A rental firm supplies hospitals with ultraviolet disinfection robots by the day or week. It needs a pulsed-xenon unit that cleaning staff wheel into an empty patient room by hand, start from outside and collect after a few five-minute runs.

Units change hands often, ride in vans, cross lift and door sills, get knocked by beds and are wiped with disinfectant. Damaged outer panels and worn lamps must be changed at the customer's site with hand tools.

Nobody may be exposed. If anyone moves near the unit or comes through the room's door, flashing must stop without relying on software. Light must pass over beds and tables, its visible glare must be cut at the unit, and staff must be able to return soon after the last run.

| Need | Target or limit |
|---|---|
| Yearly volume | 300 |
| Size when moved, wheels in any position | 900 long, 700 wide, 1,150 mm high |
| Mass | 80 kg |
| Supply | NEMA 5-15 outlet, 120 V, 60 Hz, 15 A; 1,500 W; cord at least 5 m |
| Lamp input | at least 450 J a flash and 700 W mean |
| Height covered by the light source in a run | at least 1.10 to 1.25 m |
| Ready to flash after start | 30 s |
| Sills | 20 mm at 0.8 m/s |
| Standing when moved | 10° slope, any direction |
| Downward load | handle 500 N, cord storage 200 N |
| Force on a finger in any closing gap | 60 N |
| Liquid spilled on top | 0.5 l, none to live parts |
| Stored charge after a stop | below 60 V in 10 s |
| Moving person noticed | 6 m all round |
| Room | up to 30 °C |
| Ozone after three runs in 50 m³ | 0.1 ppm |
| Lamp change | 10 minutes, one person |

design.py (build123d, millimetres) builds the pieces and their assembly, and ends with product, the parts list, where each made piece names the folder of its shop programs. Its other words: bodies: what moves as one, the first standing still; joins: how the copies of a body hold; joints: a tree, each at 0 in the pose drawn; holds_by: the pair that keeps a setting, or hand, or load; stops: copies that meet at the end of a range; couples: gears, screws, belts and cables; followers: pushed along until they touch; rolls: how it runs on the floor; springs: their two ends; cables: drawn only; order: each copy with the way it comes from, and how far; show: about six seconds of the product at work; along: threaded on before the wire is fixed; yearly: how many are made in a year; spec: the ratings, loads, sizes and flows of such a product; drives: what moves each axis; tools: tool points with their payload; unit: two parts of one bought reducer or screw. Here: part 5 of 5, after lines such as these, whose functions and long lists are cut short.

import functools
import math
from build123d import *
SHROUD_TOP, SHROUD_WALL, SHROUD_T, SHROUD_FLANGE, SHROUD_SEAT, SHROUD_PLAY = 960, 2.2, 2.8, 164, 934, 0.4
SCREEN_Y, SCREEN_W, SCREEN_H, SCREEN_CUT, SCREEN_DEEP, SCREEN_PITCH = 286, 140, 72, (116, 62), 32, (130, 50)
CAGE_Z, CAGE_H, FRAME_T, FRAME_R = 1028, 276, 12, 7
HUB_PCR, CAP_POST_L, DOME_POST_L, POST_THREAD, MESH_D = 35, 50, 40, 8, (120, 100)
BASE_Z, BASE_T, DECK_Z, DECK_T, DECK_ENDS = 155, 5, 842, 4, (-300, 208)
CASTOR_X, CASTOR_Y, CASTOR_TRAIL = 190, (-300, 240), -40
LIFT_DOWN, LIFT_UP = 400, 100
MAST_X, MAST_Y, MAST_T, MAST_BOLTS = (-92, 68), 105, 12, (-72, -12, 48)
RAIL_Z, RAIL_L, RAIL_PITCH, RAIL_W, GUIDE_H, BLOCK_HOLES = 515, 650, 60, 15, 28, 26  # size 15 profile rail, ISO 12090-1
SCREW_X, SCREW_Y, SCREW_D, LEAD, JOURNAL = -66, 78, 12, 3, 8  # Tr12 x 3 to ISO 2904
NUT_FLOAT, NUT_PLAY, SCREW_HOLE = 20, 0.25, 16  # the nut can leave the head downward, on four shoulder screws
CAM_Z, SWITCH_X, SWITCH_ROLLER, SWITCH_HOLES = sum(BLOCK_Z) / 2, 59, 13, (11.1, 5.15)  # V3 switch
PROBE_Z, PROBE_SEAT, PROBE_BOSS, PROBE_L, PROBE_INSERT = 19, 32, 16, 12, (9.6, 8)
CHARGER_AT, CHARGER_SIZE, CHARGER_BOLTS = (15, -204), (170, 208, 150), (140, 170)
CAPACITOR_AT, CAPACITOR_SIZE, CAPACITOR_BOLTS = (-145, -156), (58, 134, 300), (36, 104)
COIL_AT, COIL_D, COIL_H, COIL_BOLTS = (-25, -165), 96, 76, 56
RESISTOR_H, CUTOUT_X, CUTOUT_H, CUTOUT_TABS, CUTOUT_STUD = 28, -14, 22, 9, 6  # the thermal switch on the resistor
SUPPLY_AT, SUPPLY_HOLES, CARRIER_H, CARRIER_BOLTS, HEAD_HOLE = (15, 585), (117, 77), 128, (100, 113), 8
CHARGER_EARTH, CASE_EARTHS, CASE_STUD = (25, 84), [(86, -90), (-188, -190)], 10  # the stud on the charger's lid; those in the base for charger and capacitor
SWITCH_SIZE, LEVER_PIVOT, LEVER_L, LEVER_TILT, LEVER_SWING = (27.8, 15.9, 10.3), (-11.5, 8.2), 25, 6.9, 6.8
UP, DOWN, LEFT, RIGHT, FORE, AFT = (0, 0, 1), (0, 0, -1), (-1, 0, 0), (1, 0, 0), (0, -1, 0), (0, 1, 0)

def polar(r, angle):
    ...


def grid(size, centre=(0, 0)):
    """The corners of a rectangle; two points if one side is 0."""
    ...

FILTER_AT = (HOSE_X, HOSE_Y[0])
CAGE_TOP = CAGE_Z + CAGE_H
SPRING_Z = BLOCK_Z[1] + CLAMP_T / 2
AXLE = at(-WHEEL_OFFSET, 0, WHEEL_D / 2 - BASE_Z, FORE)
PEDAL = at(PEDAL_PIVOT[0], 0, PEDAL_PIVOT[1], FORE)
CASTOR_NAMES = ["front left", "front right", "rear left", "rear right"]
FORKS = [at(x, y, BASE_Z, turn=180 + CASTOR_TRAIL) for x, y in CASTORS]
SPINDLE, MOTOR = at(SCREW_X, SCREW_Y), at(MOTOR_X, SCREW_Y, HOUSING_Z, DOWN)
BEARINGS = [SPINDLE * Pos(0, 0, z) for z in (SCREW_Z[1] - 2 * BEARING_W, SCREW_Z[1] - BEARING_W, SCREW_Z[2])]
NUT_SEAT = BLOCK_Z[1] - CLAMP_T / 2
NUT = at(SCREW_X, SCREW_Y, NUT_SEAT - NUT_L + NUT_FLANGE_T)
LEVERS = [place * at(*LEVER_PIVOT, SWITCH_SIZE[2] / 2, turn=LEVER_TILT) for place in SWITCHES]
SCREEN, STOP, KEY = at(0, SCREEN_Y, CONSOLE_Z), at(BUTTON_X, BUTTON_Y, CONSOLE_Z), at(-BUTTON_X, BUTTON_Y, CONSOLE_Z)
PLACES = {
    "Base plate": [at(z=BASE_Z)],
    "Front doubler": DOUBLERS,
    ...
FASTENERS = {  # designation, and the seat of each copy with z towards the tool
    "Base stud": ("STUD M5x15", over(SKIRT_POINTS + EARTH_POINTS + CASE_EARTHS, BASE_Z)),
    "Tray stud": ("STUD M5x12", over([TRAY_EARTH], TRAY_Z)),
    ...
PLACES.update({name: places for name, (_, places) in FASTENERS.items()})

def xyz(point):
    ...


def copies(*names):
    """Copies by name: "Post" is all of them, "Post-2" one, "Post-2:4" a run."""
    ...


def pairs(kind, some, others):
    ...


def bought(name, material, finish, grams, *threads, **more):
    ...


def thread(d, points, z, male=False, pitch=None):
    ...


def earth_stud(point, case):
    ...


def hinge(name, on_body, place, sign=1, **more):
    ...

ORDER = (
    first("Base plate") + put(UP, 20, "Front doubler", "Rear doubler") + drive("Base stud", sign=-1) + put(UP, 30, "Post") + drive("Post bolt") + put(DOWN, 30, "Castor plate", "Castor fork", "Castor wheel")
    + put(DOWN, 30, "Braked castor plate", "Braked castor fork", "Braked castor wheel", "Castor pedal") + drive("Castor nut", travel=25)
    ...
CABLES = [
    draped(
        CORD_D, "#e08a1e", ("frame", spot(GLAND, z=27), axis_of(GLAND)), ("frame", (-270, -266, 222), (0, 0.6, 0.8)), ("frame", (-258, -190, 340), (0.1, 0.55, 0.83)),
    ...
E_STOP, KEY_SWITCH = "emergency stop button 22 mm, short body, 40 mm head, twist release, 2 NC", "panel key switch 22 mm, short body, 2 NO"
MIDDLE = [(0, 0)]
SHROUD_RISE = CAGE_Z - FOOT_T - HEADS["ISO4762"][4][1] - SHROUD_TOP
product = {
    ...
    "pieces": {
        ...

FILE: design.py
        "Air switch": bought("air flow and temperature switch M8, 24 V 1 W, 1 NO, set to 5 m/s and 80 C", "stainless steel 303", "stainless steel", 16, thread(8, MIDDLE, (-1, -12), True)),
        "Probe insert": bought("knurled heat-set threaded insert M8 x 8, brass", "brass C360", "brass", 2, thread(8, MIDDLE, (0, -PROBE_INSERT[1]))),
        "Blanking grommet": bought("blind grommet for a 22 mm hole", "rubber", "black rubber", 3),
        "Charger": bought("capacitor charging supply 120 V AC to 4 kV, 1 kJ/s, with fan, thermal cut-out and M5 earth stud", "steel case", "zinc steel", 8000, thread(6, grid(CHARGER_BOLTS), (0, 10)), earth_stud(CHARGER_EARTH, CHARGER_SIZE)),
        "Pulse capacitor": bought("pulse discharge capacitor 64 uF 4.5 kV, with bleeder, insulated terminals and M5 earth stud", "steel case", "grey paint", 4300, thread(6, grid(CAPACITOR_BOLTS), (0, 10)), earth_stud((0, 0), CAPACITOR_SIZE)),
        "Pulse coil": bought("air-core pulse inductor 60 uH, potted", "epoxy and copper", "#8a4a24 plastic", 2400, thread(6, grid((COIL_BOLTS, 0)), (0, 12))),
        "Dump relay": bought("high-voltage relay 8 kV, normally closed, with linked auxiliary contact 1 NO 2 A, coil 24 V 2 W", "ceramic and steel", "white plastic", 140),
        "Dump resistor": bought("aluminium-housed discharge resistor 22 kohm 100 W, 6 kV, tapped M4 for a thermostat", "aluminium", "gold aluminium", 130, thread(4, [(CUTOUT_X, 0)], (RESISTOR_H, RESISTOR_H - CUTOUT_STUD - 1))),
        "Thermal switch": bought("bimetal thermal switch on M4 stud, 1 NC, opens at 80 C, gold contacts", "aluminium and phenolic", "black plastic", 7, thread(4, MIDDLE, (0, -CUTOUT_STUD), True)),
        "Power supply": bought("enclosed power supply 24 V 150 W, 6.5 A, 159 x 97 x 30", "aluminium", "aluminium", 480, thread(3, grid(SUPPLY_HOLES), (0, 3.5))),
        "Mains filter": bought("medical mains filter with varistor, 250 V 16 A", "steel case", "tin", 260),
        "DIN rail": bought("top-hat rail 35 x 7.5, IEC 60715", "zinc steel", "zinc steel", 70),
        "Mains terminals": bought("rail terminal block L, N, PE, 4 mm2, 32 A", "pa6", "grey plastic", 45),
        "Circuit breaker": bought("circuit breaker 1P+N, C15, 120 V, on rail", "pa6", "light grey plastic", 120),
        "Contactor": bought("contactor 2-pole 20 A with mirror contact, coil 24 V 4 W, on rail", "pa6", "dark grey plastic", 330),
        "Safety relay": bought("two-channel safety relay 24 V, 3 NO 6 A, with start and feedback input, on rail", "pa6", "yellow plastic", 190),
        "Receiver": bought("safety radio receiver 24 V 2 W, 2 NO and a start contact, with flanges", "ABS", "light grey plastic", 90),
        "Door sensor": bought("wireless motion sensor for a room's door, with start and stop keys, warning lamp and its own battery", "ABS", "yellow plastic", 170),
        "Sensor holster": bought("self-adhesive holster for a hand unit 62 x 28", "ABS", "dark grey plastic", 28),
        "Earth terminal": bought("insulated earth lug M5, 2.5 mm2", "copper, tinned", "tin", 0.9),
        "Cover switch": bought("coded magnetic safety switch 24 V, 2 NO", "pbt", "black plastic", 14),
        "Cover magnet": bought("coded magnet in ABS case", "ABS", "black plastic", 12),
        "Cord gland": bought("long-thread cable gland M20 x 1.5 with cord grip, nylon", "pa6", "black plastic", 13, thread(20, MIDDLE, (0, -11), True, 1.5)),
        "Gland nut": bought("gland locknut M20 x 1.5, nylon", "pa6", "black plastic", 2, thread(20, MIDDLE, (0, -6), pitch=1.5)),
        "Plug": bought("NEMA mains plug 5-15P, hospital grade, on 6 m of SJT 14/3 cord, 15 A; weighed without its cord", "pvc", "orange plastic", 27),
        "Touch screen": bought("4.3 inch touch panel computer 24 V 5 W, with log memory and radio", "ABS and glass", "black plastic", 280, thread(3, grid(SCREEN_PITCH), (0, 4.5)), thread(3, grid((SCREEN_CUT[0] - 20, 0)), (-SCREEN_DEEP, 7 - SCREEN_DEEP))),
        "Stop button": bought(E_STOP, "pa6", "black plastic", 25, thread(22, MIDDLE, (0, -13), True, 1)),
        "Stop button head": bought(E_STOP, "pa6", "red plastic", 14),
        "Key switch": bought(KEY_SWITCH, "pa6", "black plastic", 22, thread(22, MIDDLE, (0, -13), True, 1)),
        "Key": bought(KEY_SWITCH, "zinc alloy", "chrome", 24),
        "Control nut": bought("panel nut M22 x 1, nylon", "pa6", "grey plastic", 3, thread(22, MIDDLE, (0, -6), pitch=1)),
        "Grip": bought("push-on handle grip for 22 mm tube", "rubber", "black rubber", 12),
        **{name: {"bought": size} for name, (size, _) in FASTENERS.items()},
        "Cleat bolt": bought("hex flange bolt M6 x 20, class 8.8, zinc plated, DIN 6921", "steel, class 8.8", "zinc steel", 8.9, thread(6, MIDDLE, (-2, -20), True)),
    },
    "bodies": {
        "frame": ["Base plate-1"],
        "head": copies(
            "Guide block", "Carriage plate", "Lower clamp", "Upper clamp", "Switch cam", "Support tube", "Manifold", "Trigger tray", "Trigger transformer", "Loop clip-2", "Hose cuff-2",
            "Shroud spring", "Relief spring", "Nut switch", "Switch locknut", "Corner seal", "Carriage dowel", "Lamp plug", "Cap spider", "Dome post", "Buffer-3:8",
            "Foot ring", "Lamp socket", "Lamp contact", "Flash lamp", "Cage frame", "Pane gasket", "Sleeve gasket", "Upright", "Quartz sleeve", "Filter pane", "Reflector", "Cap post", "Dust filter", "Dome", "Rim",
            "Block screw", "Clamp screw", "Pinch screw", "Cam screw", "Nut screw", "Manifold screw", "Tray screw", "Clip nut-2", "Clip screw-2", "Tray stud", "Earth terminal-3", "Earth nut-3", "Tube screw",
            "Upright foot screw", "Upright head screw", "Reflector screw", "Spider screw", "Dome screw",
        ),
        "nut": ["Lead nut-1"],
        "shroud": copies("Shroud", "Cover magnet-3"),
        "spindle": copies("Lead screw", "Thrust bearing inner ring", "Steady bearing inner ring", "Pulley spacer", "Pulley-1", "Pulley set screw-1", "Spindle nut"),
        "motor": copies("Motor shaft", "Pulley-2", "Pulley set screw-2"),
        "blower": ["Blower rotor-1"],
        "low switch": ["Limit switch lever-1"],
        "high switch": ["Limit switch lever-2"],
        **{f"{name} swivel": [fork] for name, fork in zip(CASTOR_NAMES, copies("Castor fork", "Braked castor fork"))},
        **{f"{name} brake": [pedal] for name, pedal in zip(CASTOR_NAMES[2:], copies("Castor pedal"))},
        "stop": ["Stop button head-1"],
        "key": ["Key-1"],
        **{f"{name} wheel": [wheel] for name, wheel in zip(CASTOR_NAMES, copies("Castor wheel", "Braked castor wheel"))},
    },
    "joins": [
        *pairs("press", ["Base stud"], ["Base plate"]),
        *pairs("press", ["Deck stud", "Deck nut", "Buffer nut", "Switch standoff", "Shroud switch standoff"], ["Deck"]),
        *pairs("press", ["Mast dowel"], ["Mast"]),
        *pairs("press", ["Carriage dowel"], ["Carriage plate"]),
        *pairs("press", ["Shelf stud", "Trigger standoff", "Clip nut-1"], ["Shelf"]),
        *pairs("press", ["Clip nut-2", "Tray stud"], ["Trigger tray"]),
        *pairs("press", ["Panel nut", "Controller standoff"], ["Electrics panel"]),
        *pairs("press", ["Steady bearing inner ring"], ["Lead screw"]),
        *pairs("press", ["Lamp contact"], ["Lamp socket"]),
        *pairs("press", ["Lamp contact"], ["Flash lamp"]),  # lamp and plugs go in on sprung pins and pull out by hand
        *pairs("press", ["Lamp contact"], ["Lamp plug"]),
        *pairs("press", ["Grip"], ["Handle bar"]),
        *pairs("press", ["Probe insert"], ["Blower funnel"]),
        *pairs("clamp", ["Lower clamp", "Upper clamp"], ["Support tube"]),
        *pairs("clamp", ["Hose cuff"], ["Blower funnel", "Manifold"]),
        *pairs("clamp", ["Rim"], ["Dome"]),
        *pairs("snap", ["Mains terminals", "Circuit breaker", "Contactor", "Safety relay"], ["DIN rail"]),
        *pairs("weld", ["Front doubler", "Rear doubler"], ["Base plate"]),  # MIG: 4 mm fillets on the inner edges, clear of the posts, and a seam along the outer ones, ground to a vee first and dressed flush; a pin keeps the stem's holes in line
        *pairs("weld", ["Handle arm"], ["Handle bar"]),
        *pairs("weld", ["Sensor lens"], ["Sensor window"]),  # by ultrasound
        *pairs("glue", ["Flank cleat"], ["Front shell", "Rear shell"]),
        *pairs("glue", ["Bulge cleat"], ["Left shell", "Right shell"]),
        *pairs("glue", ["Sensor frame-1:3"], ["Front shell"]),
        *pairs("glue", ["Sensor frame-4", "Cover magnet-1", "Sensor holster"], ["Door"]),
        *pairs("glue", ["Cover magnet-2:3"], ["Top cover", "Shroud"]),
        *pairs("glue", ["Door ledge"], ["Rear shell"]),
        *pairs("glue", ["Seam seal"], ["Post-5:8"]),
        *pairs("glue", ["Filter seal"], ["Ozone filter"]),
        *pairs("glue", ["Cable duct-1:4"], ["Post-6"]),
        *pairs("glue", ["Cable duct-5:8"], ["Post-8", "Post-5", "Post-7", "Post-1"]),
        *pairs("glue", ["Cable duct-9:10"], ["Deck"]),
        *pairs("rests", ["Door sensor"], ["Sensor holster"]),
    ],
    "joints": [
        {"name": "lift", "type": "slide", "on": "frame", "moves": "head", "at": [0, MAST_Y - RAIL_W / 2, CAM_Z], "axis": list(UP), "range": [-LIFT_DOWN, LIFT_UP]},
        {"name": "shroud", "type": "slide", "on": "head", "moves": "shroud", "at": [0, 0, SHROUD_SEAT], "axis": list(UP), "range": [-LIFT_UP, SHROUD_RISE]},
        {"name": "release", "type": "slide", "on": "head", "moves": "nut", "at": xyz(NUT.position), "axis": list(DOWN), "range": [0, NUT_FLOAT], "holds_by": "load"},  # the head's weight keeps it shut
        hinge("spindle", "frame", BEARINGS[1]),
        hinge("motor", "frame", MOTOR, -1),
        hinge("blower", "frame", PLACES["Blower"][0]),
        *[hinge(name, "frame", lever, -1, range=[0, LEVER_SWING]) for name, lever in zip(("low switch", "high switch"), LEVERS)],
        *[hinge(f"{name} swivel", "frame", fork) for name, fork in zip(CASTOR_NAMES, FORKS)],
        *[hinge(f"{name} wheel", f"{name} swivel", fork * AXLE) for name, fork in zip(CASTOR_NAMES, FORKS)],
        *[hinge(f"{CASTOR_NAMES[n + 1]} brake", f"{CASTOR_NAMES[n + 1]} swivel", FORKS[n + 1] * PEDAL, range=[0, 15], holds_by=[f"Castor pedal-{n}", f"Braked castor fork-{n}"]) for n in (1, 2)],
        hinge("key", "frame", KEY, range=[-90, 0], holds_by=["Key-1", "Key switch-1"]),
        {"name": "stop", "type": "slide", "on": "frame", "moves": "stop", "at": xyz(STOP.position), "axis": list(DOWN), "range": [0, 5], "holds_by": ["Stop button head-1", "Stop button-1"]},
    ],
    "stops": [
        {"joint": "lift", "at": -LIFT_DOWN, "between": ["Carriage plate-1", "Buffer-1"]},
        {"joint": "lift", "at": LIFT_UP, "between": ["Carriage plate-1", "Buffer-2"]},
        {"joint": "shroud", "at": SHROUD_RISE, "between": ["Shroud-1", "Upright foot screw-1"]},
        {"joint": "release", "at": 0, "between": ["Lead nut-1", "Upper clamp-1"]},
        {"joint": "release", "at": NUT_FLOAT, "between": ["Lead nut-1", "Nut screw-1"]},
    ],
    "couples": [
        {"follows": "spindle", "drive": "lift", "ratio": -360 / LEAD, "between": ["Lead screw-1", "Lead nut-1"], "unit": True},
        {"follows": "motor", "drive": "spindle", "between": ["Pulley-2", "Pulley-1"], "belt": "Belt-1"},
    ],
    "followers": [
        *[{"joint": name, "between": [lever, "Switch cam-1"], "toward": -1} for name, lever in zip(("low switch", "high switch"), copies("Limit switch lever"))],
        {"joint": "shroud", "between": ["Shroud-1", "Guide ring-1"], "toward": 1},
    ],
    "springs": [
        {"copy": "Shroud spring-1", "from": ["head", [0, 0, SPRING_Z]], "to": ["shroud", [0, 0, SHROUD_SEAT]]},
        {"copy": "Relief spring-1", "from": ["nut", xyz(NUT.position)], "to": ["head", [SCREW_X, SCREW_Y, NUT_SEAT]]},
    ],
    "rolls": {"along": xyz(polar(1, 180 + CASTOR_TRAIL)), "wheels": [[f"{name} wheel", wheel] for name, wheel in zip(CASTOR_NAMES, copies("Castor wheel", "Braked castor wheel"))]},
    "drives": [
        {"joint": "lift", "by": ["Lift motor-1", "Motor shaft-1"], "rated": 200, "peak": 290, "speed": 21, "brake": False},  # its bridge lets the motor give 210 N at a thread friction of 0.2, and 290 at 0.12; the screw locks itself
        {"joint": "blower", "by": ["Blower-1", "Blower rotor-1"], "rated": 0.006, "peak": 0.01, "speed": 105000, "brake": False},
    ],

    "tools": [{"on": "Flash lamp-1", "at": [0, 0, CAGE_Z + CAGE_H / 2], "payload_kg": 0}],
    # Supply rails, drivers and inputs
    # 120 V 15 A from the cord, through terminals, breaker and filter: the 24 V supply, and through both contactors the charger (10 A).
    # Earth from the cord to the rail, which bonds panel, posts and handle; a wire to the base, and from studs of their own in it one wire each to the charger's case,
    # the capacitor's can and, through the conduit, the carriage; from there on through bare metal: clamps, tube, foot ring, frames, uprights, reflector and spider.
    # 24 V 6.5 A from the supply to the controller (fuse 6.3 A): first safety relay, and through 2 A the screen, blower, air switch, nut switch and 5 V converter.
    # 24 V switched by the first safety relay, whose two channels are key, stop button, door switch and top cover switch in series:
    # lift bridge, and through 1 A the second safety relay and the receiver. No shell comes off while the top cover is on.
    # 24 V switched by the second safety relay: contactors, dump relay and trigger board. Its loop passes no processor: four motion sensors, shroud switch,
    # air switch, the dump resistor's thermal switch, and the receiver of the sensor that is left at the room's door. Only that sensor's start key arms it, and only while both contactors' mirror contacts are closed.
    # The contactors' coils return through the dump relay's auxiliary contact, so the charger has no mains unless that relay has really opened.
    # 5 V 0.5 A from the controller's converter: processor, buzzer, encoder, limit switches and four motion sensors, each of which must have tripped once before a run.
    # 4 kV from the charger: capacitor, coil, cable loop, trigger transformer, lamp; the dump relay drops it into the resistor, to 60 V in 6 s, when its 24 V fail.
    # 64 uF and 60 uH damp the lamp's pulse by 1.06: 512 J at 1.6 kA, 4.3 kA/cm2, for 220 us.
    # Lift motor: DRV8870 bridge, in one six-core cable with its encoder. Fixed resistors limit it to 1.59 A up and 0.79 A down, of which 0.1 A runs the gears: 0.37 and 0.17 N m.
    # At the top the nut bears 81 N of head, 87 N of shroud spring and, rising, 15 N of drag. With a tenth lost in belt and bearings that asks 0.32 and 0.11 N m at a thread friction of 0.2,
    # and the lift still starts both ways at 0.23. Rising, the processor backs off at 0.25 A (50 N) over the last free stroke; the resistors alone would let the blunt dome press with 210 N.
    # The nut only pushes: the head comes down by its weight, of which the relief spring bears 50 N. Where edges pass, below -54, the shroud spring adds nothing,
    # so whatever lies under foot ring, reflector or rim stops the head with 31 N. The nut goes on alone, and after 1 mm the nut switch shuts the bridge's down input through a gate;
    # the processor then raises the head. If it doesn't, or the stop button is pressed, the rotor coasts 16 mm at most of the nut's 20, which makes 48 N, and the head lifts by hand.
    # Every stow ends with the nut leaving the landed head, which proves the switch.
    # Blower: a MOSFET, two leads and a speed signal; 9 l/s, three fifths along the lamp and two along the panes, take about 430 W away, 45 K warmer. It runs on after the last flash.
    # It sucks: the air enters by the dust filter under the cap, goes down past lamp and panes, through support tube, manifold and hose to the blower,
    # and leaves through the ozone filter and the grille under the base. Cage, tube and hose lie below the room's pressure, so their leaks let no ozone out.
    # Limit switches and motion sensors: a processor input and a cable each. Screen: serial line. Trigger: thyristor on the trigger board. The buzzer counts down to the first flash.
    "cables": CABLES,
    "order": ORDER,
    "show": [
        {"move": {"lift": -LIFT_DOWN}, "seconds": 1.2},
        {"move": {"roll": 300}, "seconds": 1},
        {"move": {"lift": LIFT_UP}, "seconds": 1.5},
        {"light": True, "seconds": 0.5},
        {"move": {"lift": -50, "blower": 1440}, "seconds": 1.2, "steady": True},
        {"move": {"lift": 0, "blower": 2160}, "seconds": 0.6, "steady": True},
    ],
    "spec": {
        "grams": 68000, "volts": 120, "watts": 1500, "loads": [{"on": "Handle bar-1", "newtons": 500, "way": list(DOWN)}, {"on": "Cord peg-2", "newtons": 200, "way": list(DOWN)}],
        "flows": [{"of": "air", "in": [0, MESH_D[1] / 2 - 5, CAGE_TOP + CAP_POST_L / 2], "out": [*FILTER_AT, BASE_Z + BASE_T]}],
    },
}
